Hand-over note: six-axis robot arm on a stand

The customer builds workshop equipment and sells it from a catalogue to small machine shops and integrators. They want their own six-axis industrial robot arm for loading machines and moving parts between stations, delivered on a low floor stand. They expect to build 300 a year.

What the users need:
- Carry 6 kg, gripper included, with its centre of mass up to 100 mm ahead of the tool flange and 50 mm off its axis.
- Reach 1,454 mm from the base axis to the wrist centre.
- Turn at least 300° about the base.
- Move the three main axes at 120°/s or more, the two wrist axes at 240°/s and the flange at 480°/s.
- Repeat a position within ±0.1 mm.
- Weigh no more than 240 kg with the stand, and stand within a 700 mm square of floor.
- Some users bolt the arm straight to a machine bed, so it must come off the stand, with every bolt reached from above.
- No axis may sag when an emergency stop cuts the power, and the arm must know its position after a weekend switched off.
- The shops have dust and oil mist.

What it must fit:
- Grippers with the ISO 9409-1-40-4-M6 pattern.
- A valve block of up to 1 kg near the elbow, on four M6 screws in a 60 mm square.
- The customer's control cabinet, which stands apart: 220 V three-phase, 3 kW in all, with 24 V for brakes and 5 V for encoders. No more than two cables may run to the arm.

The customer is a machine shop with a small assembly bay. The volume won't carry hardened dies, and assembly is by hand with one hoist.

# The design

**What the load asks of each joint**

The worst static case is the arm stretched out level, with the 6 kg centred 100 mm ahead of the flange and the valve block fitted. I plan on 21 kg for the upper arm, 17 for the elbow, 8.5 for the forearm and 3.3 for the wrist. The shoulder (J2) then holds 9.81 × (21×0.27 + 17×0.67 + 1×0.73 + 8.5×1.12 + 3.3×1.32 + 6×1.52) = 400 N m. About the elbow (J3), without the upper arm and with 0.64 m off each lever, the same sum gives 120 N m. The wrist bend (J5) holds about 14 N m, and the flange (J6) 6×9.81×0.05 = 2.9 N m.

**Link lengths and layout**

J2 lies 150 mm ahead of the base axis, the upper arm is 640 mm long, and the wrist centre is 650 mm forward of J3 and 135 mm above it. Stretched, that is 150 + 640 + √(650² + 135²) = 1,454 mm.

A parallel linkage could keep the J3 motor down at the shoulder. It would save 3.3 kg × 0.64 m × 9.81 = 21 N m at J2, about 5%, but needs a second lever, a rod and their bearings. I put the motor on the elbow.

A forked shoulder would need a second bearing seat in line with the first. A one-sided arm hangs on the reducer's own main bearings, and leaves one joint face to machine at each end.

**Main axes**

J1 to J3 use bought cycloidal reducers, which bring the main bearings with them.

- J2: a 1.5 kW motor of 4.78 N m through 121 to 1 at 80% gives 463 N m, so the reducer's 412 N m rating governs. That is 3% above the need. Its peak is 1,029 N m.
- J3: a 750 W motor gives 2.39 × 81 × 0.8 = 155 N m against 120.
- J1: the same motor through 121 to 1 gives 230 N m, with a 690 N m peak. Over roughly 54 kg m² with the arm stretched, that reaches 138°/s in about 0.19 s.

A motor in line with J1 would block the middle, where the cables must rise. It therefore stands 88.5 mm behind the axis and drives a hollow reducer through a pinion.

Six M14 screws hold the arm on J2. At 55 kN each they grip 6 × 55,000 × 0.15 × 0.052 = 2,570 N m by friction. The heads press at up to 420 MPa, too much for cast aluminium, so a 10 mm C45 plate spreads the load.

**Wrist**

J4 to J6 use hollow strain wave units of 50 to 1, with toothed belts ahead of them. J4 is rated 39 N m and needs about 14. At rest its output bearing sees 9.81 × (6×0.71 + 3.3×0.53 + 8.5×0.30) = 84 N m, against 258. J5 is rated 16 N m against 14, and J6 5.4 against 2.9.

The J5 and J6 motors could sit behind the elbow and drive through nested shafts. In the wrist housing they add 1.4 kg × 1.2 m × 9.81 = 16 N m at J2, which is simpler to accept. A J6 motor on the moving wrist body would send its cables across J5's 240° of travel. Instead a belt, a cross shaft and a pair of spiral mitre gears carry the drive through the J5 axis. The price is that the J6 motor must also turn when J5 does.

At 540°/s the J6 motor runs at 4,500 rpm, plus 56 for J5 at full speed. Its limit is 5,000.

**Castings and smaller pieces**

At 300 a year, sand castings suit the links: patterns are affordable where dies aren't. The base is cast iron and the turret ductile iron, since weight there costs J2 nothing. Upper arm, elbow, forearm, wrist and the cast covers are A356 aluminium, heat-treated to T6. Castings need draft, generally 1.5°, and machined seats.

The upper arm is a closed box, because an open channel would twist. Its core comes out through three 64 mm holes at 125 mm pitch, which leaves 61 mm bridges between them.

Shafts, the wrist's bearing carrier, motor mounts, load plates, the cable tube, the stop pin, the zero ring, the J4 hub and the flange are turned. Input gears are 16MnCr5, hobbed, hardened and ground. The large pulleys are turned and milled aluminium, and the J4 cable liner is turned acetal. Flat plates and gaskets are laser-cut, and the J4 motor bracket is also bent. The battery board is etched FR4.

**Stand and foot**

The stand is a 12 mm plate, 500 mm square, on four 50 mm tube legs with 40 mm rails, sawn and welded. J2's peak torque and the arm's sideways push lift each of two floor anchors by (1,029 + 1,100 × 0.555) / (2 × 0.45) = 1.8 kN, an estimate.

A separate 380 mm foot plate stays on the arm. Four M16 bolts go down through it into the stand or a machine bed.

**Stops, brakes and memory**

Every motor has a spring-applied brake and an absolute encoder. A 3.6 V cell, changed from outside, keeps the counts. J2 and J3 end on polyurethane buffers, and J1 on a replaceable steel pin. J4 to J6 have software limits only.

**Cables**

Two connectors on the base take the cabinet's cables. Twelve motor cables and an earth wire rise through J1, where 650 mm of free length takes 170° of turn, or 261° per metre. The cable is rated for 360°. Two 36 mm conduits bridge J2 and J3 in open loops. The wrist cables pass through J4 and lie coiled in the forearm. None crosses J5.

**Assembly and service**

The J1 reducer joins turret and base, the foot plate closes on below, and this pedestal goes onto the stand. The J1 motor, J2 reducer, upper arm and J2 motor follow, then the elbow, forearm and finished wrist. The wrist's cables are coiled in the forearm before the wrist closes it, and the rest of the harness is pulled in last, before the covers. Two M12 eye bolts on the shoulder, fitted near the end, take the hoist when the finished arm is moved. Four plugs behind the elbow's rear cover let the forearm come off without disturbing the harness.

**Check against the brief**

- Payload, 6 kg with the stated offsets: to be tested. On planned masses J2 has only 3% in hand, and the cables aren't counted, so the links must be weighed and the motor current measured. Above 412 N m, the links must be lightened or J2's reducer enlarged. A heavier valve block comes off the payload. The tilting load on the J1 to J3 main bearings is to be confirmed with the supplier.
- Reach: met, 1,454 mm.
- Base turn: met, 340°.
- Speed: met by ratio and motor speed. Main axes 138, 138 and 223°/s, wrist 270 and 337, flange 540.
- Repeatability: to be tested. One encoder count at J2 moves the stretched flange under 0.001 mm, so reducer play and flexing will decide.
- Mass: met. The planned figure is 197 kg, and adding up the pieces gives about 209.
- Floor space: met, 620 × 500 mm over the feet.
- Stand or machine bed, bolted from above: met, by the foot plate's four M16 bolts.
- Holding after a power cut: to be tested. J2's brake must hold 400 / 121 = 3.3 N m and J3's 120 / 81 = 1.5, which the supplier must confirm. The J4 to J6 brakes sit on the motor side of the belts, so a broken belt frees that axis. The manual must have these belts changed every 4,000 hours, about two years of single shifts, and the gripper propped before anyone works under it. The interval is a first figure, to be checked on worn belts from the trials.
- Position memory: met by the cell. Its 2,400 mAh allow 33 mA for 72 hours, far more than the encoders draw on standby.
- Dust and oil mist: to be tested. Covers have gaskets or liquid sealant, but the 2 mm gap under the turret is open, and what enters there drains out through two holes in the base. The J2 and J3 motors stand uncovered, and their protection class has yet to be specified.
- Tool flange and valve block pattern: met, four M6 on a 40 mm circle and four in a 60 mm square.
- Two cables: met for motors and encoders. The valve block's signals have no wires in the model, and their route is a question for the customer.
- 3 kW supply: to be tested on real cycles. The motors add up to 3.65 kW, so the controller must slow the arm whenever they would together give more than 2.4 kW. That leaves a fifth of the supply for losses and brakes.

Two weak spots remain. With the wrist bent inward or J2 far back, the folded arm can touch the turret before J3's buffers stop it, and with J2 far forward it can touch the base, the stand or the floor (at J2's limit the J3 axis would lie 7 mm below it). The controller must therefore refuse any move that would bring the elbow, forearm, wrist or gripper within 50 mm of the turret, base, stand, floor or machine bed. Neither this nor the power limit exists yet; both belong in the customer's cabinet and must be agreed. A full-speed run into the J1 stop bends its pin, which is then replaced.

design.py (build123d, millimetres) builds the pieces and their assembly, and ends with product, the parts list, where each made piece names the folder of its shop programs. Part 1 of 5:

FILE: design.py
"""Six-axis industrial robot arm, 6 kg payload and 1,454 mm reach, on a welded riser."""

import math
from bisect import bisect
from functools import cache
from itertools import accumulate
from typing import NamedTuple

from build123d import *


# ---------------------------------------------------------------- axes
RISER, RISER_H = 500, 140
FOOT_PLATE, FOOT_PLATE_T = 380, 14
TURRET_Z = 191  # the turret's underside above the foot plate
SHOULDER_X, SHOULDER_Z = 150, 210  # J2, from J1 and the turret's underside
ARM_L, ARM_LEAN = 640, 10  # J2 to J3; degrees forward from upright
ELBOW_RISE, FOREARM_L, WRIST_L = 135, 650, 115  # J3 to J4, on to the wrist centre, on to the flange
ARM_Y = -66  # the upper arm's joint faces
RANGES = {"J1": (-170, 170), "J2": (-88.5 - ARM_LEAN, 151.5 - ARM_LEAN), "J3": (ARM_LEAN - 95, ARM_LEAN + 80),
          "J4": (-360, 360), "J5": (-210, 30), "J6": (-360, 360)}

# ---------------------------------------------------------------- shop standards
DRAFT, LEAD, SPOT = 1.5, 0.5, 1.5  # degrees on castings; lead-in chamfers; depth of spot faces
EDGE_BREAK = 0.4  # on every cut edge that a hand meets, with the chamfer mill; small pieces are tumbled
FIT, LARGE_FIT = 0.04, 0.1  # a spigot's play, turned and milled
K5, BOND = 0.01, 0.03  # a thin bearing of clearance C3 sits on a ground k5 journal, and has play for retaining compound at its outer ring
PRESS = 0.03  # a side, of a plastic bush
PITCH = {3: 0.5, 4: 0.7, 5: 0.8, 6: 1, 8: 1.25, 10: 1.5, 12: 1.75, 14: 2, 16: 2}
CLEAR = {3: 3.4, 4: 4.5, 5: 5.5, 6: 6.6, 8: 9, 10: 11, 12: 13.5, 14: 15.5, 16: 17.5}
HEAD = {3: 5.5, 4: 7, 5: 8.5, 6: 10, 8: 13, 10: 16, 14: 21, 16: 24}  # ISO 4762
SUNK_R, SUNK_HEAD_R = 1.15, 1.12  # radius of a countersink for ISO 10642, and of the head, in threads' diameters
CORD, GLAND_DEEP, GLAND_WIDE = 2, 1.5, 2.7  # O-ring cord and its groove
SEAL_LEAD, SEAL_LEAD_ANGLE = 0.8, 30  # at the mouth of a bore that an O-ring enters: a side, and degrees from the axis
LIP_LEADS = {15: (13, 3), 30: (27.3, 4), 45: (41.4, 5)}  # the taper that takes a shaft through its lip seal, DIN 3760: diameter at the end, length
SCREW_RINGS = {10: 12, 14: 16}  # bore of the O-ring that lies round an output screw, on the reducer's face
BONDED = {5: (5.7, 9, 1)}  # sealing washers: bore, outside, thickness
GASKET_T, GASKET_SEATED = 1, 0.8  # NBR sheet under the covers, free and squeezed
MARK_W, MARK_L = 4, 10  # a pair of notches across each joint takes a 4 mm key at the joint's zero
CLAMP_H, CLAMP_STUD = 52, 9  # a harness clamp's stem, to the middle of its ring
UP, DOWN = (Align.CENTER, Align.CENTER, Align.MIN), (Align.CENTER, Align.CENTER, Align.MAX)
X, Y, Z = Vector(1, 0, 0), Vector(0, 1, 0), Vector(0, 0, 1)


# ---------------------------------------------------------------- bought drives
class Motor(NamedTuple):
    """AC servomotor: z = 0 is the flange's face, the body stands on it, the shaft points down."""
    watts: int
    torque: float
    square: float
    plate: float
    pilot: float
    pcd: float
    screw: int
    shaft: float
    shoulder: float
    reach: float
    key: tuple  # width, length, depth in the shaft, depth in the hub
    key_z: float
    lengths: tuple  # stator, brake, encoder
    plug: tuple  # width, height, length
    grams: tuple  # stator, rotor, brake, encoder


KEY_6, KEY_5, KEY_3, KEY_2 = (6, 20, 3.5, 2.8), (5, 20, 3, 2.3), (3, 10, 1.8, 1.4), (2, 10, 1.2, 1)  # DIN 6885
MOTOR_1500 = Motor(1500, 4.78, 100, 10, 95, 115, 8, 19, 4, 35, KEY_6, -19.5, (125, 42, 28), (28, 20, 20), (3300, 1300, 900, 200))
MOTOR_750 = Motor(750, 2.39, 80, 8, 70, 90, 6, 19, 4, 35, KEY_6, -19.5, (85, 35, 25), (26, 18, 18), (1800, 750, 600, 150))
MOTOR_400 = Motor(400, 1.27, 60, 6, 50, 70, 5, 14, 3, 30, KEY_5, -16, (68, 30, 22), (20, 12, 14), (900, 320, 400, 80))
MOTOR_150 = Motor(150, 0.48, 40, 5, 30, 46, 4, 8, 3, 25, KEY_2, -12, (66, 28, 22), (16, 9, 12), (390, 130, 200, 60))
MOTOR_100 = Motor(100, 0.32, 40, 5, 30, 46, 4, 8, 3, 25, KEY_2, -12, (50, 28, 22), (16, 9, 12), (270, 90, 200, 60))


class Cycloid(NamedTuple):
    """Two-stage cycloidal reducer: z = 0 is the seat of the case's flange, the motor lies above, the output looks down."""
    rated: int
    peak: int
    pilot: float
    pilot_l: float
    flange: float
    flange_t: float
    pcd: float
    count: int
    screw: int
    carrier: float
    out: float
    out_pcd: float
    out_screw: int
    out_grip: float  # thread that the output screws take
    out_angles: tuple
    crank_teeth: int
    grams: tuple  # case, carrier


RV_J1 = Cycloid(490, 1225, 182, 12, 222, 20, 204, 8, 8, 160, 50, 128, 10, 15, tuple(range(0, 360, 40)), 0, (3700, 8400))
RV_J2 = Cycloid(412, 1029, 160, 20, 190, 24, 175, 16, 8, 140, 50, 104, 14, 21, (64, 90, 116, 244, 270, 296), 36, (3000, 6000))
RV_J3 = Cycloid(167, 412, 124, 18, 146, 20, 135, 16, 6, 110, 43, 76, 10, 16, (62, 90, 118, 242, 270, 298), 24, (1500, 3000))
RV_PINS, RV_J1_RATIO, RV_SPIGOT = 40, 32.54, 7  # ring pins of J2 and J3; J1 from its centre gear; the carrier's depth in its link
MODULE, INPUT_TEETH, INPUT_SHIFT, J1_TEETH, CENTRE_TEETH, BACKLASH = 1.5, 12, 0.4, 25, 93, 0.08
J1_OFFSET = MODULE * (J1_TEETH + CENTRE_TEETH) / 2


class Wave(NamedTuple):
    """Hollow strain wave unit: z = 0 is the seat of the flange, the output looks up, the input down."""
    size: int
    rated: float
    peak: float
    flange: float
    flange_t: float
    pcd: float
    count: int
    body: float
    depth: float
    out: float
    length: float
    bore: float
    shaft: float
    out_d: float
    out_pcd: float
    out_count: int
    out_screw: int
    in_d: float
    in_pcd: float
    screw: int  # through the flange
    moment: int  # that the output bearing carries, N m
    grams: tuple  # housing, output, input shaft

    @property
    def low(self):
        return self.out + 1 - self.length


WAVE_J4 = Wave(25, 39, 98, 115, 9, 102, 12, 90, 27.5, 21, 55.5, 29, 35, 76, 57, 12, 4, 42, 35.5, 4, 258, (1428, 420, 200))
WAVE_J5 = Wave(17, 16, 34, 84, 7, 74, 12, 64, 28.5, 20, 56.5, 19, 24, 54, 40, 12, 3, 32, 25.5, 3, 124, (680, 200, 120))
WAVE_J6 = Wave(14, 5.4, 18, 74, 7, 64, 8, 54, 26, 19, 52.5, 14, 18, 45, 34, 8, 3, 27, 20.5, 3, 74, (483, 142, 74))
WAVE_RATIO = 50

# HTD 5M belts and pulleys
BELT_PITCH, BELT_W, BELT_BACK, BELT_LAND = 5, 9, 1.17, 0.57
BELT_TOOTH = [(0.55, 1.9), (1.05, 1.55), (1.4, 0.95), (1.5, 0)]  # half a tooth: along the belt, below the land
SMALL_TEETH, GROOVE_W, GROOVE_DEEP = 20, 3.2, 2.2
BELTS = {"J4": (250, 36), "J5": (325, 32), "J6": (400, SMALL_TEETH)}  # length, driven teeth
PULLEY_HUB, PULLEY_HUB_L, PULLEY_FLANGE, PULLEY_FLANGE_T, PULLEY_FACE = {8: 22, 14: 26}, 11, 36, 1.5, 11  # a motor's pulley, with its hub by its bore; it seats on the shaft's shoulder
LARGE_FACE, LARGE_WEB, LARGE_GAP = {WAVE_J4: 14, WAVE_J5: 10}, 4, {WAVE_J4: 2.5, WAVE_J5: 1}  # the gap to the unit's body
J4_PULLEY_GAP = 3.5  # between the J4 motor's pulley and the reducer, which it overlaps
PLAIN_FACE = 14  # the cross shaft's pulley; no driven pulley has flanges, so that each belt slides on
PULLEY_L = PULLEY_HUB_L + 2 * PULLEY_FLANGE_T + PULLEY_FACE
BELT_PLANE = MOTOR_100.shoulder + PULLEY_HUB_L + PULLEY_FLANGE_T + PULLEY_FACE / 2  # from a small motor's face


def pitch_radius(teeth):
    return teeth * BELT_PITCH / (2 * math.pi)


def centres(joint):
    """Distance between the pulleys of a joint's belt."""
    length, teeth = BELTS[joint]
    small, large, c = pitch_radius(SMALL_TEETH), pitch_radius(teeth), length / 2
    for _ in range(20):
        a = math.asin((small - large) / c)
        c = (length - small * (math.pi + 2 * a) - large * (math.pi - 2 * a)) / (2 * math.cos(a))
    return round(c, 2)


# ---------------------------------------------------------------- places and holes
def frame(origin, z_dir, x_dir=None):
    return Location(Plane(origin, x_dir or (Y if abs(Vector(z_dir).X) > 0.5 else X), z_dir))


def polar(r, angle):
    return r * math.cos(math.radians(angle)), r * math.sin(math.radians(angle))


def ring(face, pcd, count, start=0):
    return [face * Pos(*polar(pcd / 2, start + 360 * k / count)) for k in range(count)]


def radial(face, r, angle):
    """A place on a face whose x points away from the middle."""
    return face * Rot(0, 0, angle) * Pos(r, 0)


def leaning(face, pcd, count, start, lean):
    """A ring of places whose z leans outward."""
    return [radial(face, pcd / 2, start + 360 * k / count) * Rot(0, lean, 0) for k in range(count)]


def on_rim(face, r, angle):
    """A place on a round wall, whose z points away from the middle."""
    return radial(face, r, angle) * Rot(0, 90, 0)


def spots(face, points):
    return [face * Pos(*p) for p in points]


def grid(x, y):
    return [(x, y), (-x, y), (-x, -y), (x, -y)]


class Holes(NamedTuple):
    """A pattern of holes; each place's z points out of the metal. Tapped if it has a pitch."""
    places: list
    d: float
    depth: float
    pitch: float = 0
    through: bool = False
    run: float = 0  # the length of a duct that goes on from the thread

    @property
    def drilled(self):
        return self.run or self.depth + (0 if self.through else 2 * self.pitch)


class Mark(NamedTuple):
    """A zero notch; it runs along its place's x, and z points out of the metal."""
    place: Location
    depth: float = 3


class Stop(NamedTuple):
    """A lug on the upper arm's back, with a polyurethane buffer on each flank, and the relief in the next link that it swings in."""
    radius: float  # of the buffers
    half: float  # half the lug's angle
    buffer: float  # across, and high
    relief: float  # its radius
    overrun: float  # the buffers touch so many degrees past the software limits
    shore: str  # their hardness

    @property
    def height(self):
        return self.buffer + 2


def tapped(places, d, grip):
    """Blind threads for screws that go in by grip."""
    return Holes(places, d, grip + 1.5 * PITCH[d], PITCH[d])


def tapped_through(places, d, wall, pitch=None):
    return Holes(places, d, wall, pitch or PITCH[d], True)


def clearance(places, d, wall):
    return Holes(places, CLEAR[d], wall, 0, True)


def ring_seats(places, d):
    """Counterbores for the O-rings round screws of this thread."""
    return Holes(places, SCREW_RINGS[d] + 2 * CORD, GLAND_DEEP)


def flipped(places, by=0):
    """The same holes seen from their other end, which lies so far along z."""
    return [p * Pos(0, 0, by) * Rot(180, 0, 0) for p in places]


def raised(places, by):
    return [p * Pos(0, 0, by) for p in places]


# ---------------------------------------------------------------- riser and foot plate
RISER_T, LEG, RAIL, TUBE_WALL, TUBE_R = 12, 50, 40, 3, 5
FOOT_L, FOOT_T, LOW_RAIL_Z = 110, 8, 14
LEG_L, RAIL_L, LEG_AT = RISER_H - RISER_T - FOOT_T, RISER - 2 * LEG, (RISER - LEG) / 2
FOOT_BOLT, FOOT_BOLTS, FOOT_CORNER_R = 16, grid(160, 160), 25  # they go in from above
FOOT_PCD, FOOT_SCREW, FOOT_RING, FOOT_OPENING = 280, 12, (8, 22.5), 228  # countersunk screws hold the foot plate under the base: count and first angle
DOWEL, DOWEL_L, FOOT_DOWEL_L = 10, 24, 35
WELD_NUT, WELD_NUT_PILOT = (24, 13), (18.8, 1.8)  # DIN 929, under the riser plate: across flats and height; its pilot
RISER_TOP, FOOT_TOP, UNDER_FOOT = Pos(0, 0, RISER_T), Pos(0, 0, FOOT_PLATE_T), frame((0, 0, 0), -Z)
RISER_BOLTS = Holes(spots(RISER_TOP, FOOT_BOLTS), WELD_NUT_PILOT[0] + 0.4, RISER_T, through=True)
RISER_DOWELS = Holes(ring(RISER_TOP, FOOT_PCD, 2), DOWEL, RISER_T, through=True)
FOOT_HOLES = clearance(spots(FOOT_TOP, FOOT_BOLTS), FOOT_BOLT, FOOT_PLATE_T)
FOOT_SCREWS = clearance(ring(UNDER_FOOT, FOOT_PCD, *FOOT_RING), FOOT_SCREW, FOOT_PLATE_T)
FOOT_DOWELS = clearance(ring(FOOT_TOP, FOOT_PCD, 2), DOWEL, FOOT_PLATE_T)
RISER_WEEP = Holes([RISER_TOP], 8, RISER_T, through=True)  # drains the base
ANCHOR = clearance([Pos(FOOT_L - LEG / 2 - 22, 0, FOOT_T)], 12, FOOT_T)

# ---------------------------------------------------------------- base
BASE_R, BASE_TOP_R, BASE_H, BASE_WALL = 172, 168, 189, 8
J1_SEAT = -40  # the J1 case's seat, from the turret's underside
CARRIER_Z = TURRET_Z + J1_SEAT - RV_J1.out
DECK_LOW, DECK_HIGH, BOLT_SEAT_Z, BOLT_SEAT_R, DECK_PAD_R = 85, 97, 81, 78, 92
FOOT_RING_R, FOOT_RING_T, FOOT_BOSS_R, FOOT_BOSS_H = 126, 18, 15, 35
SOCKET_Y, SOCKET_W, SOCKET_H, SOCKET_WINDOW, SOCKET_Z = 215, 260, 109, (228, 70), 54  # connector box on the far side
J1_STOP_R, J1_STOP_ANGLE, STOP_RIB, STOP_RIB_R, STOP_RIB_TOP = 141, 110, 16, 122, 144  # the turret's stop pin, and the rib opposite that it meets
SUMP, DRAIN_ANGLE, DRAIN_R, DRAIN_Z, DRAIN_RIB = (104, 2), 20, 44, 91, 22  # the J1 grease leaves under the reducer
LINK_DOWELS = {RV_J1: (RV_J1.out_pcd / 2, 100), RV_J2: (30, 90), RV_J3: (22, 90)}  # radius and angle of the dowel that clocks a link on its reducer
TUBE_D, TUBE_BORE, TUBE_FLANGE, TUBE_FLANGE_T, TUBE_L, TUBE_PCD = 45, 38, 74, 6, 129, 60
BUSH_BORE, BUSH_L, BUSH_LIP, BUSH_LIP_D = 33, 10, 4, 41  # in both mouths of the tube; the lip passes the seal
UNDER_BASE, UNDER_DECK, SOCKET_FACE = frame((0, 0, 0), -Z), frame((0, 0, BOLT_SEAT_Z), -Z), frame((0, SOCKET_Y, SOCKET_Z), Y)
BASE_SCREWS = tapped(FOOT_SCREWS.places, FOOT_SCREW, 22)
BASE_DOWELS = Holes(ring(UNDER_BASE, FOOT_PCD, 2), DOWEL + 0.2, 12)
BASE_CARRIER = clearance(ring(UNDER_DECK, RV_J1.out_pcd, len(RV_J1.out_angles)), RV_J1.out_screw, CARRIER_Z - BOLT_SEAT_Z)
BASE_RINGS = ring_seats(flipped(BASE_CARRIER.places, -BASE_CARRIER.depth), RV_J1.out_screw)
BASE_TUBE = tapped(ring(UNDER_DECK, TUBE_PCD, 4, 45), 5, 10)
BASE_LINK_DOWEL = Holes([radial(Pos(0, 0, CARRIER_Z), *LINK_DOWELS[RV_J1])], DOWEL, DOWEL_L / 2 + 1)
DOWEL_SLOT = (DOWEL + 2, DOWEL + FIT)  # long toward J1: the spigot centres the reducer, and its dowel only clocks it
BASE_HOLDS = tapped_through(ring(Pos(0, 0, DECK_HIGH), 220, 4, 45), 6, DECK_HIGH - DECK_LOW)  # they hold the casting on the mill, and are plugged afterwards
BASE_WEEPS = Holes([on_rim(Pos(0, 0, DECK_HIGH + 4.5), BASE_R - 2, a) for a in (32, 165)], 8, BASE_WALL + 10)  # what gets in under the turret runs out here
BASE_SUMP = Holes([radial(Pos(0, 0, CARRIER_Z - SUMP[1]), DRAIN_R, DRAIN_ANGLE)], 8, CARRIER_Z - SUMP[1] - DRAIN_Z)
BASE_DRAIN = Holes([on_rim(Pos(0, 0, DRAIN_Z), BASE_R - 1.5, DRAIN_ANGLE)], 12, 14, 1.5, run=BASE_R - DRAIN_R + 5)
BASE_CLAMP = tapped([frame((-46, 0, BOLT_SEAT_Z), -Z, Y)], 6, CLAMP_STUD)
BASE_EARTH = tapped([frame((x, 45, BOLT_SEAT_Z), -Z, -Y) for x in (-4, -15)], 4, 7)  # from the power receptacle, and on to the upper arm
BASE_MARK = Mark(radial(Pos(0, 0, BASE_H), BASE_TOP_R - 2, 45))
PLATE_SCREWS = [(x, y) for x in (-120, 0, 120) for y in (-44, 44)]
BASE_PLATE = tapped(spots(SOCKET_FACE, PLATE_SCREWS), 5, 8)
PLATE_SIZE, PLATE_T = (254, 104), 4
INLET_AT, INLET_CUT, INLET_SCREWS = (-55, -13), (86, 35), grid(103 / 2, 32 / 2)  # heavy-duty bulkhead housing, size 16B
RECEPTACLE_AT, RECEPTACLE_D, RECEPTACLE_FLANGE, RECEPTACLE_PITCH, RECEPTACLE_HOLE = (36, 0), 40, 51, 39.7, 3.7  # MIL-DTL-5015, shell 28
BOARD_AT, BOARD_SIZE, BOARD_T, BOARD_HOLES, STANDOFF_L = (86, 0), (52, 66), 1.6, grid(22, 29), 10
BOARD_INLET, BOARD_CELL, BOARD_OUTLETS = (-17, -14), (0, -14), [(x, y) for x in (17, -17) for y in (3, 11, 19)]
PLATE_TOP = Pos(0, 0, PLATE_T)
PLATE_INLET = tapped_through(spots(PLATE_TOP * Pos(*INLET_AT), INLET_SCREWS), 4, PLATE_T)
PLATE_FLANGE = tapped_through(spots(PLATE_TOP * Pos(*RECEPTACLE_AT), grid(RECEPTACLE_PITCH / 2, RECEPTACLE_PITCH / 2)), 3, PLATE_T)
PLATE_CELL = tapped_through(spots(PLATE_TOP, [(-88, 23)]), 20, PLATE_T, 1.5)
PLATE_STANDOFFS = clearance(spots(PLATE_TOP * Pos(*BOARD_AT), BOARD_HOLES), 3, PLATE_T)

# ---------------------------------------------------------------- motor mounts and input gears
MOUNT_T, MOUNT_SPIGOT, MOUNT_SPIGOT_L, MOUNT_BORE, MOUNT_RECESS, MOUNT_TURN = 14, 60, 10, 36, 3.5, 22.5
MOUNTS = {MOTOR_750: (116, 100), MOTOR_1500: (138, 124)}  # diameter, bolt circle
WEEP, WEEP_ANGLES = 4, {MOTOR_750: -90, MOTOR_1500: 90}  # a slot under the motor lets out what passes the seal: wide and deep; where it points down
SLEEVE_D, SLEEVE_L, SLEEVE_BORE_L, SLEEVE_RELIEF = 30, 42, 35, (25.5, 4)
MOTOR_SEAL, MOTOR_SEAL_Z = (SLEEVE_D, 47, 7), 2
STEM_D, GEAR_FACE, CRANK_FACE, PINION_L, INPUT_L, PINION_SINK, END_SCREW = 15, 13, 10, 50, 103, (10, 5.5), 5

# ---------------------------------------------------------------- turret
TURRET_R, TURRET_TOP_R, TURRET_DISC, TURRET_H, TURRET_EDGE, TURRET_WALL = 168, 160, 19, 112, 4, 9
TURRET_NEAR, TURRET_FAR, TURRET_STEP = 112, 96, -92  # flats on both sides, and where they begin
CHEEK_NEAR, BARREL_R, CHEEK_FOOT, CHEEK_TOP = 63, 108, (22, TURRET_H), (46, 250)
PORT_AT, PORT_R, PORT_Y, PORT_D = (8, 68), 42, -142, 30  # the conduit's boss
PORT_ROOM_R, PORT_WALL = 31, 14  # the boss is cored out behind its face
TURRET_FLOOR, TURRET_PAD = 11, 15
HUB_PROFILE = [(144, 0), (144, -8), (123, -14), (117, J1_SEAT)]  # the boss that hangs into the base
CHAMBER_D, CHAMBER_LOW, CHAMBER_TOP, PINION_POCKET = 150, -26, -9, 44
CENTRE_BEARING, CENTRE_BEARING_Z, TUBE_SEAL, TUBE_SEAL_Z, TUBE_HOLE = (60, 78, 10), -8, (TUBE_D, 62, 8), 3, 48
CENTRE_GEAR_Z, CENTRE_GEAR_FACE = -24, 12
OUTPUT_Y = ARM_Y - RV_SPIGOT  # output faces of J2 and J3
CAVITY_Y, MOUNT_Y, MOTOR_POCKET_R = 3, 22, 90  # floor behind both reducers; seat of both motor mounts
J2_STOP, J3_STOP = Stop(115, 13, 32, 138, 1, "64 Shore D"), Stop(89, 22, 25, 116, 1, "64 Shore D")
BUFFER_THREAD, BUFFER_STUD, LUG_PLAY = 8, 12, 3
PIN_D, PIN_SEAT, PIN_FLANGE, PIN_L, PIN_Z, PIN_SLEEVE = 22, (30, 25), (50, 6), 90, 16, (28, 24)  # the J1 stop pin
EYE_PAD, EYE_AT, EYE_THREAD = (106, 40), (35, 13, 324), (12, 20.5)  # two eye bolts on the J2 barrel, behind the arm
HOOD_NEAR, HOOD_WAIST, HOOD_FAR, HOOD_CREASE, HOOD_WALL, HOOD_R = 64, 51, 76, -52, 4, 156
HOOD_HEIGHTS, HOOD_EDGE, HOOD_EAR, HOOD_EAR_T, HOOD_GAP = (72, 138), 16, 9, 6, 2  # the roof's height at the rear and at the cheek
HOOD_SCREWS = [(-92, -HOOD_NEAR - 8), (-10, -HOOD_WAIST - 8), (-80, HOOD_FAR + 8), (-10, HOOD_FAR + 8)]
ELBOW_SCREWS = [(0, 27), (0, -27)]  # the conduit fittings' flanges
J1_SEAT_FACE, J1_MOUNT = Pos(0, 0, J1_SEAT), Pos(-J1_OFFSET, 0, TURRET_PAD) * Rot(0, 0, -45)
J2_SEAT = frame((SHOULDER_X, OUTPUT_Y + RV_J2.out, SHOULDER_Z), Y)
J2_MOUNT = frame((SHOULDER_X, MOUNT_Y, SHOULDER_Z), Y)
TURRET_PORT = frame((PORT_AT[0], PORT_Y, PORT_AT[1]), -Y) * Rot(0, 0, -115)
TURRET_J1_CASE = tapped(flipped(ring(J1_SEAT_FACE, RV_J1.pcd, RV_J1.count, 22.5)), RV_J1.screw, 15)
TURRET_J1_MOUNT = tapped(ring(J1_MOUNT, MOUNTS[MOTOR_750][1], 4, MOUNT_TURN), 6, 11)
TURRET_J2_CASE = tapped(flipped(ring(J2_SEAT, RV_J2.pcd, RV_J2.count)), RV_J2.screw, 16)
TURRET_J2_MOUNT = tapped(ring(J2_MOUNT, MOUNTS[MOTOR_1500][1], 4, MOUNT_TURN), 6, 11)
TURRET_HOOD = tapped(spots(Pos(0, 0, TURRET_H), HOOD_SCREWS), 5, 5)
TURRET_ELBOW = tapped(spots(TURRET_PORT, ELBOW_SCREWS), 4, 8)
J2_FACE, EYE_FACE, PIN_AT = frame((SHOULDER_X, -CHEEK_NEAR, SHOULDER_Z), -Y), Pos(SHOULDER_X, *EYE_AT[1:]), radial(Pos(0, 0, PIN_Z), J1_STOP_R, J1_STOP_ANGLE)
PIN_PCD, PIN_DEPTH, PIN_SPOT = 39, PIN_Z - HUB_PROFILE[2][1], Holes([PIN_AT * Pos(0, 0, TURRET_DISC + 4 - PIN_Z)], PIN_FLANGE[0] + 4, TURRET_DISC + 4 - PIN_Z)
LEDGE_AT = Pos(-52, -128, PIN_Z)  # on the near ledge a screw blanks the thread for a bracket of the user's hoses
TURRET_LEDGE, LEDGE_SPOT = tapped([LEDGE_AT], 10, 12), Holes([LEDGE_AT * Pos(0, 0, PIN_SPOT.depth)], 22, PIN_SPOT.depth)
TURRET_PIN = tapped(ring(PIN_AT, PIN_PCD, 2), 4, 6)
TURRET_EYES = tapped(spots(EYE_FACE, [(-EYE_AT[0], 0), (EYE_AT[0], 0)]), *EYE_THREAD)
TURRET_GREASE = tapped_through(spots(Pos(0, 0, TURRET_PAD), [(-28, -37), (-20, 48)]), 6, TURRET_PAD - CHAMBER_TOP)  # inlet, and air bleed
TURRET_INLET = Holes([on_rim(frame((SHOULDER_X, 0, SHOULDER_Z), -Y), BARREL_R + 2, 2.5 * 360 / RV_J2.count)], 6, 8, PITCH[6], run=BARREL_R + 3 - RV_J2.pilot / 2)  # grease, behind the J2 reducer
TURRET_CLAMPS = tapped([frame((6, y, TURRET_PAD), Z, Y) for y in (-43, 43)], 6, CLAMP_STUD)
GLAND_THREAD = 32  # the motors' plugs pass its hole
TURRET_GLAND = tapped_through([frame((6, TURRET_FAR, TURRET_PAD + CLAMP_H + 4), Y)], GLAND_THREAD, TURRET_WALL + 1, 1.5)
TURRET_J1_MARK, TURRET_J2_MARK = Mark(radial(frame((0, 0, 0), -Z), TURRET_R - 2, -45)), Mark(radial(J2_FACE, RV_J2.flange / 2, 240), 2)

# ---------------------------------------------------------------- upper arm: x from J2 to J3, z out from the joint faces
ARM_HUBS, ARM_WAIST = (95, 75), 68  # radii at J2 and J3; half the least width
ARM_BACK, ARM_PARTING, ARM_T, ARM_EDGE, ARM_BACK_EDGE, ARM_WALL = 2, 13, 58, 18, 7, 7  # thicknesses
SPINE = [(-62, 40, 58), (-30, 70, 62), (20, 78, 68), (70, 68, 75), (130, 50, 81), (200, 38, 84), (300, 34, 85), (400, 35, 84),
         (480, 42, 81), (550, 53, 75), (610, 59, 68), (660, 55, 62), (686, 34, 58)]  # x, half width, crest
SPINE_MID = 46
POCKET_R, POCKET_TIP_R, POCKET_FLOOR, PORT_PAD, POCKET_EDGE = (68, 50), 34, 26, 52, 1
ARM_PORT_X, CLAMP_X = 104, 36
LOAD_PLATES, LOAD_PLATE_T, OUTLETS = (128, 92), 10, [(-32, -22), (22, 14)]  # steel plates under the output screws, and the grease outlets in them
ARM_BOSS_R, ARM_BOSS_Z, ARM_RUN_Z = 9, 58, 28  # inside, for the earth screw and the harness clamp; where the harness runs
ARM_ROOM, ARM_ROOM_Z = (84, 570), (15, 43)
SPINE_ROOM_X, POCKET_WALL = 138, 10  # from each joint: the core runs on round the pocket's tip, so that the spine keeps an even wall
HAND_HOLE, HAND_PITCH, HAND_MID = 64, 125, ARM_L / 2  # three hand holes in the back; the bridges between them keep the arm a closed box in twist
HAND_HOLES = [(k * HAND_PITCH, 0) for k in (-1, 0, 1)]
ARM_COVER_LAP, ARM_COVER_T, ARM_REBATE = 15, 2, 6.5
ARM_COVER_SCREWS = [(x, y) for x in (-156, -52, 52, 156) for y in (-39, 39)]
ARM_PORTS = [Pos(ARM_PORT_X, 0, PORT_PAD) * Rot(0, 0, 180), Pos(ARM_L - ARM_PORT_X, 0, PORT_PAD)]
ARM_FLOORS = [Pos(0, 0, POCKET_FLOOR), Pos(ARM_L, 0, POCKET_FLOOR)]
HUB_WALL = POCKET_FLOOR - RV_SPIGOT
ARM_BOLTS = [clearance(spots(floor, [polar(rv.out_pcd / 2, a) for a in rv.out_angles]), rv.out_screw, HUB_WALL) for floor, rv in zip(ARM_FLOORS, (RV_J2, RV_J3))]
ARM_JOINTS = [frame((0, 0, 0), -Z), frame((ARM_L, 0, 0), -Z)]
ARM_RINGS = [ring_seats(flipped(bolts.places, -HUB_WALL), rv.out_screw) for bolts, rv in zip(ARM_BOLTS, (RV_J2, RV_J3))]
ARM_OUTLETS = clearance([floor * Pos(*at) for floor, at in zip(ARM_FLOORS, OUTLETS)], 6, HUB_WALL)
ARM_DOWELS = Holes([radial(joint * Pos(0, 0, -RV_SPIGOT), *LINK_DOWELS[rv]) for joint, rv in zip(ARM_JOINTS, (RV_J2, RV_J3))], DOWEL, DOWEL_L / 2 + 1)
ARM_EARTH, ARM_CLAMP = tapped([frame((HAND_MID - HAND_PITCH + 20, 6, ARM_BOSS_Z), -Z)], 4, 7), tapped([frame((HAND_MID, 0, ARM_BOSS_Z), -Z)], 6, CLAMP_STUD)
ARM_MARKS = [Mark(radial(joint * Pos(0, 0, -ARM_BACK), hub - 4, angle), 9) for joint, hub, angle in zip(ARM_JOINTS, ARM_HUBS, (-150, 30))]  # they meet their fellows with the arm upright and the forearm square to it
LUG_ROOT = ARM_BACK + 1
LUGS = {J2_STOP: ARM_JOINTS[0] * Pos(0, 0, -LUG_ROOT), J3_STOP: ARM_JOINTS[1] * Pos(0, 0, -LUG_ROOT) * Rot(0, 0, 180)}
ARM_ELBOWS = tapped([p for port in ARM_PORTS for p in spots(port, ELBOW_SCREWS)], 4, 8)
ARM_BUFFERS = [tapped([radial(root, stop.radius, side * stop.half) * Rot(side * DRAFT, 0, 0) * Pos(0, 0, LUG_ROOT + stop.height / 2) * Rot(-side * 90, 0, 0) for side in (-1, 1)],
                      BUFFER_THREAD, BUFFER_STUD) for stop, root in LUGS.items()]
ARM_COVER_SEAT = frame((HAND_MID, 0, ARM_REBATE), -Z)
ARM_COVER = tapped_through(spots(ARM_COVER_SEAT, ARM_COVER_SCREWS), 4, ARM_ROOM_Z[0] - ARM_REBATE)
CONDUIT_D, ELBOW_H, ELBOW_OUT, ELBOW_FLANGE_T, SWIVEL_H = 36, 32, 36, 4, 32

# ---------------------------------------------------------------- elbow housing: origin on J3, x along the forearm
BOX_REAR, BOX_HALF, BOX_NEAR, BOX_FAR, BOX_EDGE, BOX_WALL = -93, 62, 63, 95, 15, 7
NECK_CONE, NECK_R, NECK_X = [(88, 104), (132, 62)], 62, 146
J3_HUB_R, WEB_NEAR, WEB_TOP = 84, 50, (-62, 124)
BOSS_R, BOSS_Y = 45, -98
BOX_TOP, BOX_ROOF = ELBOW_RISE + BOX_HALF, ELBOW_RISE + BOX_HALF - 13
J4_SEAT_X, J4_WALL, J4_RECESS = 130, 16, 116
HORNS = [(-88, 90), (-88, 54), (-40, 30), (40, 30), (95, 46), (95, 90)]  # gussets under the box, which the J3 buffers meet
PLUG_RIB_X, PLUG_RIB_T, PLUG_Y, PLUG_PITCH = -48, 8, -21, 21  # the rib that carries the plugs of the wrist's harness and the trunk's clamp
TRUNK_CLAMP_Y = -48
LID_AT, LID_SIZE, LID_WINDOW, LID_T, LID_SEAT = (46, 12), (104, 100), (84, 80), 6, BOX_TOP - 4
LID_SCREWS, PAD_SQUARE = [(-46, 0), (46, 0), (0, 44.5), (0, -44.5)], 60
REAR_SCREWS, REAR_COVER_H, REAR_COVER_WALL, REAR_COVER_SEAT = grid(60, 43), 25, 4, 14
BRACKET_T, BRACKET_Z, BRACKET_FOOT, BRACKET_Y, SLOT_L = 4, 88, 42, (-48, 10), 4
BRACKET_PAD_Y, GUIDE_W, GUIDE_H = (1, 41), 6, 2.5  # the bracket's pad, and the shoulder behind its foot that keeps it square as the belt is tensioned
J4_SEAT = frame((J4_SEAT_X, 0, ELBOW_RISE), X)
J4_BELT_X = J4_SEAT_X - WAVE_J4.depth - J4_PULLEY_GAP - PULLEY_FLANGE_T - PULLEY_FACE / 2
J4_MOTOR = frame((J4_BELT_X - BELT_PLANE, centres("J4"), ELBOW_RISE), -X, -Y)
BRACKET_SLOTS = [(-15, -39), (-34, -39)]  # from the motor's face and axis
GUIDE_X = J4_MOTOR.position.X - BRACKET_FOOT
J3_SEAT, J3_MOUNT = frame((0, OUTPUT_Y + RV_J3.out, 0), Y), frame((0, MOUNT_Y, 0), Y, -X)
ELBOW_PORT = frame((0, BOSS_Y, ELBOW_RISE), -Y) * Rot(0, 0, -128)
REAR_FACE = frame((BOX_REAR, (BOX_FAR - BOX_NEAR) / 2, ELBOW_RISE), -X)
LID_FACE = Pos(*LID_AT, LID_SEAT)
ELBOW_J3_CASE = tapped(flipped(ring(J3_SEAT, RV_J3.pcd, RV_J3.count)), RV_J3.screw, 15)
ELBOW_J3_MOUNT = tapped(ring(J3_MOUNT, MOUNTS[MOTOR_750][1], 4, MOUNT_TURN), 6, 11)
ELBOW_J4_CASE = tapped(ring(J4_SEAT, WAVE_J4.pcd, WAVE_J4.count), WAVE_J4.screw, 7)
ELBOW_ELBOW = tapped(spots(ELBOW_PORT, ELBOW_SCREWS), 4, 8)
ELBOW_REAR = tapped(spots(REAR_FACE, REAR_SCREWS), 5, 11)
ELBOW_LID = tapped_through(spots(LID_FACE, LID_SCREWS), 4, LID_SEAT - BOX_ROOF)
ELBOW_BRACKET = tapped(spots(Pos(J4_MOTOR.position.X, J4_MOTOR.position.Y, BRACKET_Z), BRACKET_SLOTS), 5, 9)
J3_FACE, NECK_FACE = frame((0, -BOX_NEAR, 0), -Y), frame((NECK_X, 0, ELBOW_RISE), X)
BOX_FLOOR = ELBOW_RISE - BOX_HALF + BOX_WALL + 3
ELBOW_GLAND = tapped_through([frame((-66, BOX_FAR, ELBOW_RISE), Y)], GLAND_THREAD, BOX_WALL + 1, 1.5)
ELBOW_PLUGS = tapped_through([frame((PLUG_RIB_X, PLUG_Y, ELBOW_RISE + (k - 1.5) * PLUG_PITCH), -X) for k in range(4)], 16, PLUG_RIB_T, 1.5)
ELBOW_CLAMP = tapped([Pos(12, 0, BOX_FLOOR)], 6, CLAMP_STUD)
ELBOW_TRUNK = tapped_through([frame((PLUG_RIB_X + PLUG_RIB_T, TRUNK_CLAMP_Y, ELBOW_RISE), X)], 6, PLUG_RIB_T)
ELBOW_INLET = Holes([on_rim(frame((0, 0, 0), -Y), J3_HUB_R + 1.5, 11.5 * 360 / RV_J3.count)], 6, 8, PITCH[6], run=J3_HUB_R + 2.5 - RV_J3.pilot / 2)  # grease, behind the J3 reducer
ELBOW_J3_MARK, ELBOW_J4_MARK = Mark(radial(J3_FACE, RV_J3.flange / 2, 60), 2), Mark(radial(NECK_FACE, J4_RECESS / 2 - 2, 0))
LID_PAD = tapped_through(spots(Pos(0, 0, LID_T), grid(PAD_SQUARE / 2, PAD_SQUARE / 2)), 6, LID_T)

# ---------------------------------------------------------------- J4 hub and forearm tube, along z from the J4 output
J4_HUB_R, J4_HUB_T, J4_HUB_SKIRT, FORE_SPIGOT, FORE_SPIGOT_L = 61, 12, 3, 88, 4
FORE_R, FORE_BORE, FORE_FLANGE_T, FORE_FLARE, COLLAR_R, COLLAR_T, FORE_PCD = 48, 84, 12, 28, 60, 10, 106
FORE_RING = (8, 22.5)  # the screws at each end of the tube: count and first angle
COLLAR_PCD, COLLAR_LEAN = 110, 8  # at their heads; they lean away from the tube, so that a straight driver passes its flare
COLLAR_SLOPE = math.tan(math.radians(COLLAR_LEAN))
WRIST_REAR = -224  # the wrist housing's rear face, from the wrist centre
FORE_START = J4_SEAT_X + WAVE_J4.out + J4_HUB_T
FORE_L = FOREARM_L + WRIST_REAR - FORE_START
LINER_D, LINER_BORE, LINER_L, LINER_FLANGE, LINER_FLANGE_T, LINER_PCD = 27, 23, 80, 47, 3, 38
HUB_FACE = Pos(0, 0, J4_HUB_T + FORE_SPIGOT_L)
HUB_OUTPUT = clearance(ring(HUB_FACE, WAVE_J4.out_pcd, WAVE_J4.out_count), 4, J4_HUB_T + FORE_SPIGOT_L)
HUB_TUBE = clearance(flipped(ring(Pos(0, 0, -J4_HUB_SKIRT), FORE_PCD, *FORE_RING)), 5, J4_HUB_T + J4_HUB_SKIRT)
HUB_LINER = tapped(ring(HUB_FACE, LINER_PCD, 2, 15), 3, 5)
FORE_DOWEL, FORE_DOWEL_L = 4, 12  # one clocks each end of the tube
HUB_DOWEL = Holes(ring(Pos(0, 0, J4_HUB_T), FORE_PCD, 1), FORE_DOWEL, FORE_DOWEL_L / 2 + 1)
FORE_DOWELS = [Holes(ring(end, FORE_PCD, 1, angle), FORE_DOWEL + FIT, FORE_DOWEL_L / 2 + 1) for end, angle in ((frame((0, 0, 0), -Z), 0), (Pos(0, 0, FORE_L), 180))]
HUB_MARK = Mark(radial(frame((0, 0, -J4_HUB_SKIRT), -Z), J4_HUB_R - 1, 0))
FORE_REAR = tapped(flipped(ring(Pos(), FORE_PCD, *FORE_RING)), 5, 8)
FORE_FRONT = clearance(leaning(frame((0, 0, FORE_L - COLLAR_T), -Z), COLLAR_PCD, *FORE_RING, COLLAR_LEAN), 5, COLLAR_T + 1)

# ---------------------------------------------------------------- wrist: origin at the wrist centre
FORK_R, FORK_HALF, FORK_NEAR, FORK_FAR, FORK_GAP, FORK_SEAT = 54, 49, 53, 72, 35, 42  # widths
THROAT = [(-63, 22), (-81, 52)]
BAY_REAR, BAY_FRONT, NEAR_BAY_END, BAY_HALF, BAY_R, LEDGE_HALF, LEDGE_T, WRIST_BORE = -180, -70, -50, 35, 43.5, 23, 10, 70
COVER_REAR, COVER_INSET, COVER_T, COVER_H, COVER_WALL, COVER_HUMP = -188, 2.5, 4, 25, 4, (41, 30)
COVER_SCREWS = [(-172, 41), (-172, -41), (-85, 41), (-85, -41), polar(47.5, 45), polar(47.5, -45)]
BARREL, BARREL_HALF, NOSE_R, NOSE_Z = 60, 33, 40, -81
BARREL_POCKET, BARREL_WEB, BARREL_ARCS = (37, 52), 8, ((25, 210), (-30, 210))  # a curved pocket lightens each face, behind the fork's cheeks: radii; angles near and far
J5_SEAT = frame((0, FORK_SEAT + WAVE_J5.flange_t, 0), -Y)
J5_OUT_Y, J5_WALL = FORK_SEAT + WAVE_J5.flange_t - WAVE_J5.out, 6
J5_BELT_Y = J5_SEAT.position.Y + WAVE_J5.depth + LARGE_GAP[WAVE_J5] + LARGE_FACE[WAVE_J5] / 2
J5_MOTOR, J6_MOTOR = frame((-centres("J5"), J5_BELT_Y - BELT_PLANE, 0), -Y), frame((-centres("J6"), -FORK_SEAT, 0), Y, -X)
J6_SEAT = frame((0, 0, NOSE_Z), -Z)
MOTOR_PLATE, MOTOR_PLATE_T, MOTOR_PLATE_SLOTS = (46, 69), 4, [(14, 28.5), (14, -28.5), (-14, -28.5)]
MOTOR_PLATES = {"J5": J5_MOTOR, "J6": J6_MOTOR * Pos(0, 0, -MOTOR_PLATE_T) * Rot(0, 180, 0)}  # that of J6 lies the other way up
PLUG_NOTCH, ENCODER_NOTCH = (-24, 9, 31), (-12, 11, 31)  # in each ledge: a motor goes in with its leads plugged; in the near one, for the J5 encoder's plug
WRIST_BEARING, SHAFT_BEARING, SHAFT_SEAL = (65, 85, 10), (10, 26, 8), (15, 26, 7)
SNOUT_D, SNOUT_L, GEAR_PASS = 36, 5, 38  # the carrier's boss round the shaft's seal; the way in for the J6 mitre gear
CARRIER_D, CARRIER_PILOT, CARRIER_PILOT_L, CARRIER_T, CARRIER_PCD, CIRCLIP = 71, 48, 7, 5, 56, (27.2, 1.2, 1.3)
MITRE_TEETH, MITRE_SPIRAL, MITRE_FACE, MITRE_BACK, MITRE_FRONT, MITRE_BORE = 20, 35, 7, 27, 11, 10  # back and front from the apex
STUB_T, STUB_SPIGOT_L, SHAFT_COLLAR, SPACER_T, MITRE_KEY_Z = 4, 8, 14, 2, -20.5
J5_RINGS, NOSE_GLAND = (29, 46), 59  # bores of the O-rings inside and outside the J5 output screws; seat of that under the J6 reducer's flange
SIGHT_AT, WRIST_DRAIN_Z = (-11, -11), -51  # y and z of the mitre gears' mesh; the chamber's lowest place
ZERO_RING_T, ZERO_SLEEVE, ZERO_LIP = 3, 57, 51  # the ring that brings the wrist body's J6 notch down beside the tool flange's
OUTPUT_SPIGOT, OUTPUT_RELIEF = 0.8, 2  # the ring that centres a piece on a strain wave unit
TOOL_D, TOOL_RECESS, TOOL_PCD, TOOL_PIN = 50, (25, 5), 40, (6, 10)  # ISO 9409-1-40-4-M6
TOOL_T = WRIST_L + NOSE_Z - WAVE_J6.out
WRIST_REAR_FACE = frame((WRIST_REAR, 0, 0), -X)
COVER_FACES = [frame((0, -FORK_NEAR, 0), -Y), frame((0, FORK_FAR, 0), Y)]
CARRIER_SEAT = frame((0, -BARREL_HALF, 0), -Y)
FORK_TUBE = tapped(raised(leaning(WRIST_REAR_FACE, COLLAR_PCD - 2 * COLLAR_T * COLLAR_SLOPE, *FORE_RING, COLLAR_LEAN), LEAD), 5, 10.5)
FORK_COVERS = [tapped(spots(face, COVER_SCREWS), 4, 6) for face in COVER_FACES]
PLATE_SLOTS = {j: spots(motor, [(x * (1 if j == "J5" else -1), y) for x, y in MOTOR_PLATE_SLOTS]) for j, motor in (("J5", J5_MOTOR), ("J6", J6_MOTOR))}
FORK_PLATES = {j: tapped_through(flipped(slots), 4, LEDGE_T) for j, slots in PLATE_SLOTS.items()}
FORK_DOWEL = Holes(ring(WRIST_REAR_FACE, FORE_PCD, 1, 180), FORE_DOWEL, FORE_DOWEL_L / 2 + 1)
COIL_R, COIL_PITCH, COIL_TURNS, CLAMP_LUG = 26, 26, 5, (16, 18)  # the harness lies coiled in the forearm tube, and is clamped to a lug in the rear bore
FORK_CLAMP = tapped([frame((WRIST_REAR + 2, 0, -COIL_R), -X)], 6, CLAMP_STUD)
ZERO_PIN, ZERO_PIN_R = 4, 48  # with the near cover off, a pin finds the straight wrist
FORK_ZERO = Holes([radial(COVER_FACES[0], ZERO_PIN_R, 90)], ZERO_PIN, FORK_NEAR - FORK_GAP, through=True)

BODY_ZERO = Holes([radial(CARRIER_SEAT, ZERO_PIN_R, 0)], ZERO_PIN, 8)
BODY_SIGHT = Holes([frame((BARREL + 0.5, *SIGHT_AT), X)], 16, 17, 1.5, run=50)  # the mesh is seen through it, and the grease goes in
BODY_DRAIN = Holes([on_rim(Pos(0, 0, WRIST_DRAIN_Z), NOSE_R + 3, 180)], 6, 10, PITCH[6], run=18)
BODY_MARK, TOOL_MARK = Mark(radial(J6_SEAT, NOSE_R - 1, 180)), Mark(radial(frame((0, 0, 0), -Z), TOOL_D / 2, 180))
BODY_CARRIER = tapped(ring(CARRIER_SEAT, CARRIER_PCD, 6), 4, 8)
FORK_J5_CASE = tapped_through(flipped(ring(J5_SEAT, WAVE_J5.pcd, WAVE_J5.count), WAVE_J5.flange_t), WAVE_J5.screw, FORK_SEAT - FORK_GAP)
BODY_OUTPUT = clearance(ring(frame((0, J5_OUT_Y - J5_WALL, 0), -Y), WAVE_J5.out_pcd, WAVE_J5.out_count), 3, J5_WALL)
BODY_J6_CASE = tapped(ring(J6_SEAT, WAVE_J6.pcd, WAVE_J6.count, 22.5), WAVE_J6.screw, 6)
TOOL_FACE = Pos(0, 0, TOOL_T)
TOOL_SCREWS = clearance(ring(TOOL_FACE, WAVE_J6.out_pcd, WAVE_J6.out_count, 22.5), 3, TOOL_T)
TOOL_THREADS = Holes(ring(TOOL_FACE, TOOL_PCD, 4, 45), 6, 8, PITCH[6])
TOOL_DOWEL = Holes(ring(TOOL_FACE, TOOL_PCD, 1), *TOOL_PIN)


# ================================================================ modelling helpers
def outline(points, radius=0, plane=Plane.XY, inset=0):
    """A polygon's face. A point's third number, or else radius, rounds its corner."""
    if sum(a[0] * b[1] - a[1] * b[0] for a, b in zip(points, [*points[1:], points[0]])) < 0:
        points = points[::-1]
    with BuildSketch() as sketch:
        Polygon(*[p[:2] for p in points], align=None)
        for p in points:
            if r := (p[2] if len(p) > 2 else radius):
                fillet(sketch.vertices().sort_by_distance((p[0], p[1], 0))[0], r)
        if inset:
            offset(amount=-inset)
    return plane * sketch.face()


def half_section(points):
    """The (radius, z) outline of a round piece, to revolve about z."""
    return outline(points, plane=Plane.XZ)


def rectangle(x0, x1, y0, y1, radius=0):
    return outline([(x0, y0), (x1, y0), (x1, y1), (x0, y1)], radius)


def disc(r, at=(0, 0)):
    return Pos(*at) * Face(Wire.make_circle(r))


def turned(points, place=Pos()):
    with BuildPart() as part:
        revolve(half_section(points), Axis.Z)
    return part.part.moved(place)


def drafted(face, height, edge=0, slope=DRAFT, place=Pos()):
    """A face of the XY plane drawn up with draft, its top edge rounded."""
    with BuildPart() as part:
        extrude(face, height, dir=Z)
        if slope:
            draft(part.faces().filter_by(Plane.XY, reverse=True), Plane.XY, slope)
        if edge:
            fillet(part.faces().sort_by(Axis.Z)[-1].edges(), edge)
    return part.part.moved(place)


NEAR_SIDE = Location(Plane.XZ)


def sideways(face, near, far, edge=0, slope=DRAFT):
    """An (x, z) outline drawn both ways from the parting at y = 0, with draft."""
    with BuildPart() as part:
        add(drafted(face, near, edge, slope, NEAR_SIDE))
        add(drafted(face, far, edge, slope, NEAR_SIDE).mirror(Plane.XZ))
    return part.part


def slab(face, y0, y1, edge=0):
    """An (x, z) outline from y0 to y1, without draft: the shape of a core."""
    with BuildPart() as part:
        extrude(Plane.XZ.offset(-y1) * face, y1 - y0, dir=-Y)
        if edge:
            fillet(part.faces().filter_by(Plane.XZ).edges(), edge)
    return part.part


def has_lead(steps, k):
    """A step of a bore is chamfered unless it is only a narrow shoulder."""
    return k == 0 or steps[k - 1][0] - steps[k][0] >= 10


def bored(steps, place, lead=LEAD, sealed=()):
    """The room of a stepped bore, down from the place's face: (diameter, depth) of each step, with a lead-in at its mouth. An O-ring enters the steps in sealed."""
    points, top = [(0, 0)], 0
    for k, (d, depth) in enumerate(steps):
        wide, long = (SEAL_LEAD, SEAL_LEAD / math.tan(math.radians(SEAL_LEAD_ANGLE))) if k in sealed else (lead, lead)
        points += [(d / 2 + wide, -top), (d / 2, -top - long), (d / 2, -depth)] if lead and has_lead(steps, k) else [(d / 2, -top), (d / 2, -depth)]
        top = depth
    return turned([*points, (0, -top)], place)


def drilled(*patterns):
    """The room that patterns of holes take. A blind thread's drill runs on past the tap, and a duct ends in the drill's point."""
    rooms = []
    for h in patterns:
        r, core = h.d / 2, (h.d - h.pitch) / 2
        below = [(core, -h.depth), (core, -h.drilled)] if h.drilled > h.depth else []
        room = turned([(0, 0), (r, 0), (r, -h.depth), *below, (0, -h.drilled - 0.6 * core * bool(h.run))])
        rooms += [room.moved(p) for p in h.places]
    return rooms


def sunk(holes, d, depth):
    """Counterbores for a pattern."""
    return Holes(holes.places, d, depth)


def countersunk(holes, d):
    """The room of ISO 10642 heads over a pattern."""
    r = SUNK_R * d
    return [turned([(0, 0), (r, 0), (0, -r)], p) for p in holes.places]


def notched(*marks):
    """The room of zero notches."""
    with BuildSketch() as slot:
        with Locations((MARK_L / 2, 0)):
            SlotCenterToCenter(MARK_L, MARK_W)
    return [Solid.extrude(slot.face(), -Z * mark.depth).moved(mark.place) for mark in marks]


def gear_outline(teeth, shift=0):
    """Involute teeth of 20 degrees, one of them on +x."""
    r, angle = MODULE * teeth / 2, math.radians(20)
    base, tip, root = r * math.cos(angle), r + MODULE * (1 + shift), r - MODULE * (1.25 - shift)
    involute = lambda a: math.tan(a) - a
    half = (MODULE * (math.pi / 2 + 2 * shift * math.tan(angle)) - BACKLASH) / (2 * r) + involute(angle)
    low = max(base, root)
    flank = [(q, math.degrees(half - involute(math.acos(base / q)))) for q in (low, (low + tip) / 2, tip)]
    edges = []
    for k in range(teeth):
        at, step = 360 * k / teeth, 360 / teeth
        rise, fall = [polar(q, at - a) for q, a in flank], [polar(q, at + a) for q, a in flank[::-1]]
        floor = [polar(root, at + flank[0][1]), polar(root, at + step - flank[0][1])]
        edges += [Edge.make_three_point_arc(*rise), Edge.make_line(rise[-1], fall[0]), Edge.make_three_point_arc(*fall), Edge.make_line(*floor)]
        if root < base:
            edges += [Edge.make_line(fall[-1], floor[0]), Edge.make_line(floor[1], polar(low, at + step - flank[0][1]))]
    return Face(Wire(edges))


def keyway(key, shaft, z):
    """A closed keyway on the +x side of a shaft along z, its middle at z."""
    width, length, depth, _ = key
    with BuildPart() as room:
        with BuildSketch(Plane((shaft / 2 - depth, 0, z), Z, X)):
            SlotOverall(length, width)
        extrude(amount=width)
    return room.part


def hub_keyway(key, bore):
    """The section of a hub's keyway, on +x."""
    return rectangle(0, bore / 2 + key[3], -key[0] / 2, key[0] / 2)


def oval(x, half, low, high, mid, n=2.6):
    """A full oval across x, widest at the height mid."""
    edges = []
    for rise in (high - mid, low - mid):
        turns = [k * math.pi / 400 for k in range(401)]
        fine = [Vector(x, half * math.copysign(abs(math.cos(t)) ** (2 / n), math.cos(t)), mid + rise * (abs(math.sin(t)) ** (2 / n) if 0 < k < 400 else 0)) for k, t in enumerate(turns)]
        run = [0, *accumulate((b - a).length for a, b in zip(fine, fine[1:]))]
        marks = [(bisect(run, s := run[-1] * k / 12) - 1, s) for k in range(1, 12)]
        points = [fine[0], *(fine[i] + (fine[i + 1] - fine[i]) * ((s - run[i]) / (run[i + 1] - run[i])) for i, s in marks), fine[-1]]
        ways = [Vector(0, 0, way * rise).normalized() * (run[-1] / 12) for way in (1, -1)]
        edges.append(Edge.make_spline(points, ways, parameters=list(range(13)), scale=False))
    return Wire(edges)


def evenly(rows, count):
    """Rows at even steps in x, on curves that pass through the given ones and never overshoot them."""
    steps = [b[0] - a[0] for a, b in zip(rows, rows[1:])]
    rates = [[(v - u) / h for u, v in zip(a, b)] for a, b, h in zip(rows, rows[1:], steps)]
    slopes = [rates[0], *([2 * p * q / (p + q) if p * q > 0 else 0 for p, q in zip(a, b)] for a, b in zip(rates, rates[1:])), rates[-1]]
    out = []
    for i in range(count):
        x = rows[0][0] + i * sum(steps) / (count - 1)
        k = min(bisect([r[0] for r in rows], x) - 1, len(steps) - 1)
        t, h = (x - rows[k][0]) / steps[k], steps[k]
        out.append([(1 + 2 * t) * (1 - t) ** 2 * a + t * (1 - t) ** 2 * h * p + t * t * (3 - 2 * t) * b + t * t * (t - 1) * h * q
                    for a, b, p, q in zip(rows[k], rows[k + 1], slopes[k], slopes[k + 1])])
    return out


def stepped(start, steps, inside=False, lead=LEAD):
    """The (radius, z) line of a turned face, up from start: (diameter, z at its end) of each step. Edges that stand out are chamfered."""
    way, points = 1 if inside else -1, []
    stands_out = lambda k, other: lead and steps[k][0] and (not 0 <= other < len(steps) or way * (steps[other][0] - steps[k][0]) > 3 * lead)
    for k, (d, end) in enumerate(steps):
        r = d / 2
        points += [(r + way * lead, start), (r, start + lead)] if stands_out(k, k - 1) else [(r, start)]
        points += [(r, end - lead), (r + way * lead, end)] if stands_out(k, k + 1) else [(r, end)]
        start = end
    return points


def lip_lead(d, end, way):
    """The (radius, z) line of the taper at the end of a shaft of d, which looks up (way = 1) or down."""
    small, length = LIP_LEADS[round(d)]
    return [(d / 2, end - way * length), (small / 2, end)][::way]


def section(outside, inside=None):
    """The half section between an outer and an inner line."""
    return half_section([*outside, *(inside[::-1] if inside else [(0, outside[-1][1]), (0, outside[0][1])])])


def groove(inner, outer, low, high):
    """The room of a ring groove, by its diameters."""
    return turned([(inner / 2, low), (outer / 2, low), (outer / 2, high), (inner / 2, high)])


def gland(d, z):
    """The groove of an O-ring on a spigot that goes into a bore of d."""
    return groove(d - 2 * GLAND_DEEP, d + 2, z - GLAND_WIDE / 2, z + GLAND_WIDE / 2)


def pulley_outline(teeth):
    """HTD 5M teeth, with a groove on +x."""
    r = pitch_radius(teeth) - BELT_LAND
    with BuildSketch() as sketch:
        Circle(r)
        with PolarLocations(r - GROOVE_DEEP + GROOVE_W, teeth):
            SlotOverall(2 * GROOVE_W, GROOVE_W, mode=Mode.SUBTRACT)
    return sketch.face()


def way_of(place, axis=X):
    """Where one of a place's own axes points."""
    return (place * Pos(axis)).position - place.position


def clocked(place, like):
    """A place turned about its z until its x points as another's does."""
    return frame(place.position, way_of(place, Z), way_of(like))


# ================================================================ castings: each has a skin, a room that cores form, and machined features
def base_skin():
    with BuildPart() as skin:
        add(drafted(rectangle(-SOCKET_W / 2 - 2, SOCKET_W / 2 + 2, 80, SOCKET_Y + 20), SOCKET_H, 6, 1.1))  # the connector box
        split(bisect_by=Plane(SOCKET_FACE), keep=Keep.BOTTOM)
        add(turned([(0, 0), (BASE_R, 0), (BASE_TOP_R, BASE_H, 1.5), (0, BASE_H)]))
        fillet(skin.edges(Select.NEW).filter_by_position(Axis.Z, 1, BASE_H), 6)
    return skin.part


def drain_rib(height):
    """The upper half of the rib in the deck that the grease drain is drilled along."""
    return drafted(rectangle(BOLT_SEAT_R + 2, BASE_R, -DRAIN_RIB / 2, DRAIN_RIB / 2, 3), height, 2, 5, Pos(0, 0, DRAIN_Z) * Rot(0, 0, DRAIN_ANGLE))


def base_cellar():
    """The room under the deck, and the connector box's window."""
    r = BASE_R - BASE_WALL - 2
    with BuildPart() as room:
        w, h = SOCKET_WINDOW
        add(slab(rectangle(-w / 2, w / 2, SOCKET_Z - h / 2, SOCKET_Z + h / 2, 5), 90, SOCKET_Y + 12))
        add(turned([(0, DECK_LOW), (BASE_R, DECK_LOW), (BASE_R + 10, DECK_LOW + 10), (0, DECK_LOW + 10)]), mode=Mode.SUBTRACT)  # the deck keeps its thickness
        add(turned([(0, -10), (FOOT_RING_R, -10), (FOOT_RING_R, FOOT_RING_T, 3), (r, FOOT_RING_T, 5), (r - 1, DECK_LOW, 6), (BOLT_SEAT_R + 4, DECK_LOW, 3), (BOLT_SEAT_R, BOLT_SEAT_Z), (0, BOLT_SEAT_Z)]))
        with BuildSketch(Plane.XY.offset(FOOT_RING_T - 5)):  # bosses of the foot plate's screws
            with PolarLocations(FOOT_PCD / 2 + FOOT_BOSS_R, *FOOT_RING):
                SlotOverall(4 * FOOT_BOSS_R, 2 * FOOT_BOSS_R)
        extrude(amount=FOOT_BOSS_H - FOOT_RING_T + 5, mode=Mode.SUBTRACT)
        add(drain_rib(DRAIN_Z - BOLT_SEAT_Z - 0.5).mirror(Plane.XY.offset(DRAIN_Z)), mode=Mode.SUBTRACT)
    return room.part


def base_cup():
    """The room round the J1 reducer."""
    r, pad = BASE_TOP_R - BASE_WALL, CARRIER_Z + RV_SPIGOT
    with BuildPart() as room:
        add(turned([(0, pad), (DECK_PAD_R, pad), (DECK_PAD_R + 3, DECK_HIGH, 4), (r - 1, DECK_HIGH, 6), (r + 1, BASE_H + 1), (0, BASE_H + 1)]))
        rib = rectangle(STOP_RIB_R, r + 10, -STOP_RIB / 2 - 1, STOP_RIB / 2 + 1, 3)  # the stop pin meets it from both sides
        add(drafted(rib, STOP_RIB_TOP - DECK_HIGH + 5, 2, 1.1, Pos(0, 0, DECK_HIGH - 5) * Rot(0, 0, J1_STOP_ANGLE + 180)), mode=Mode.SUBTRACT)
        add(drain_rib(CARRIER_Z - DRAIN_Z), mode=Mode.SUBTRACT)
    return room.part


CARRIER_STEPS = [(RV_J1.carrier, RV_SPIGOT), (SUMP[0], RV_SPIGOT + SUMP[1])]
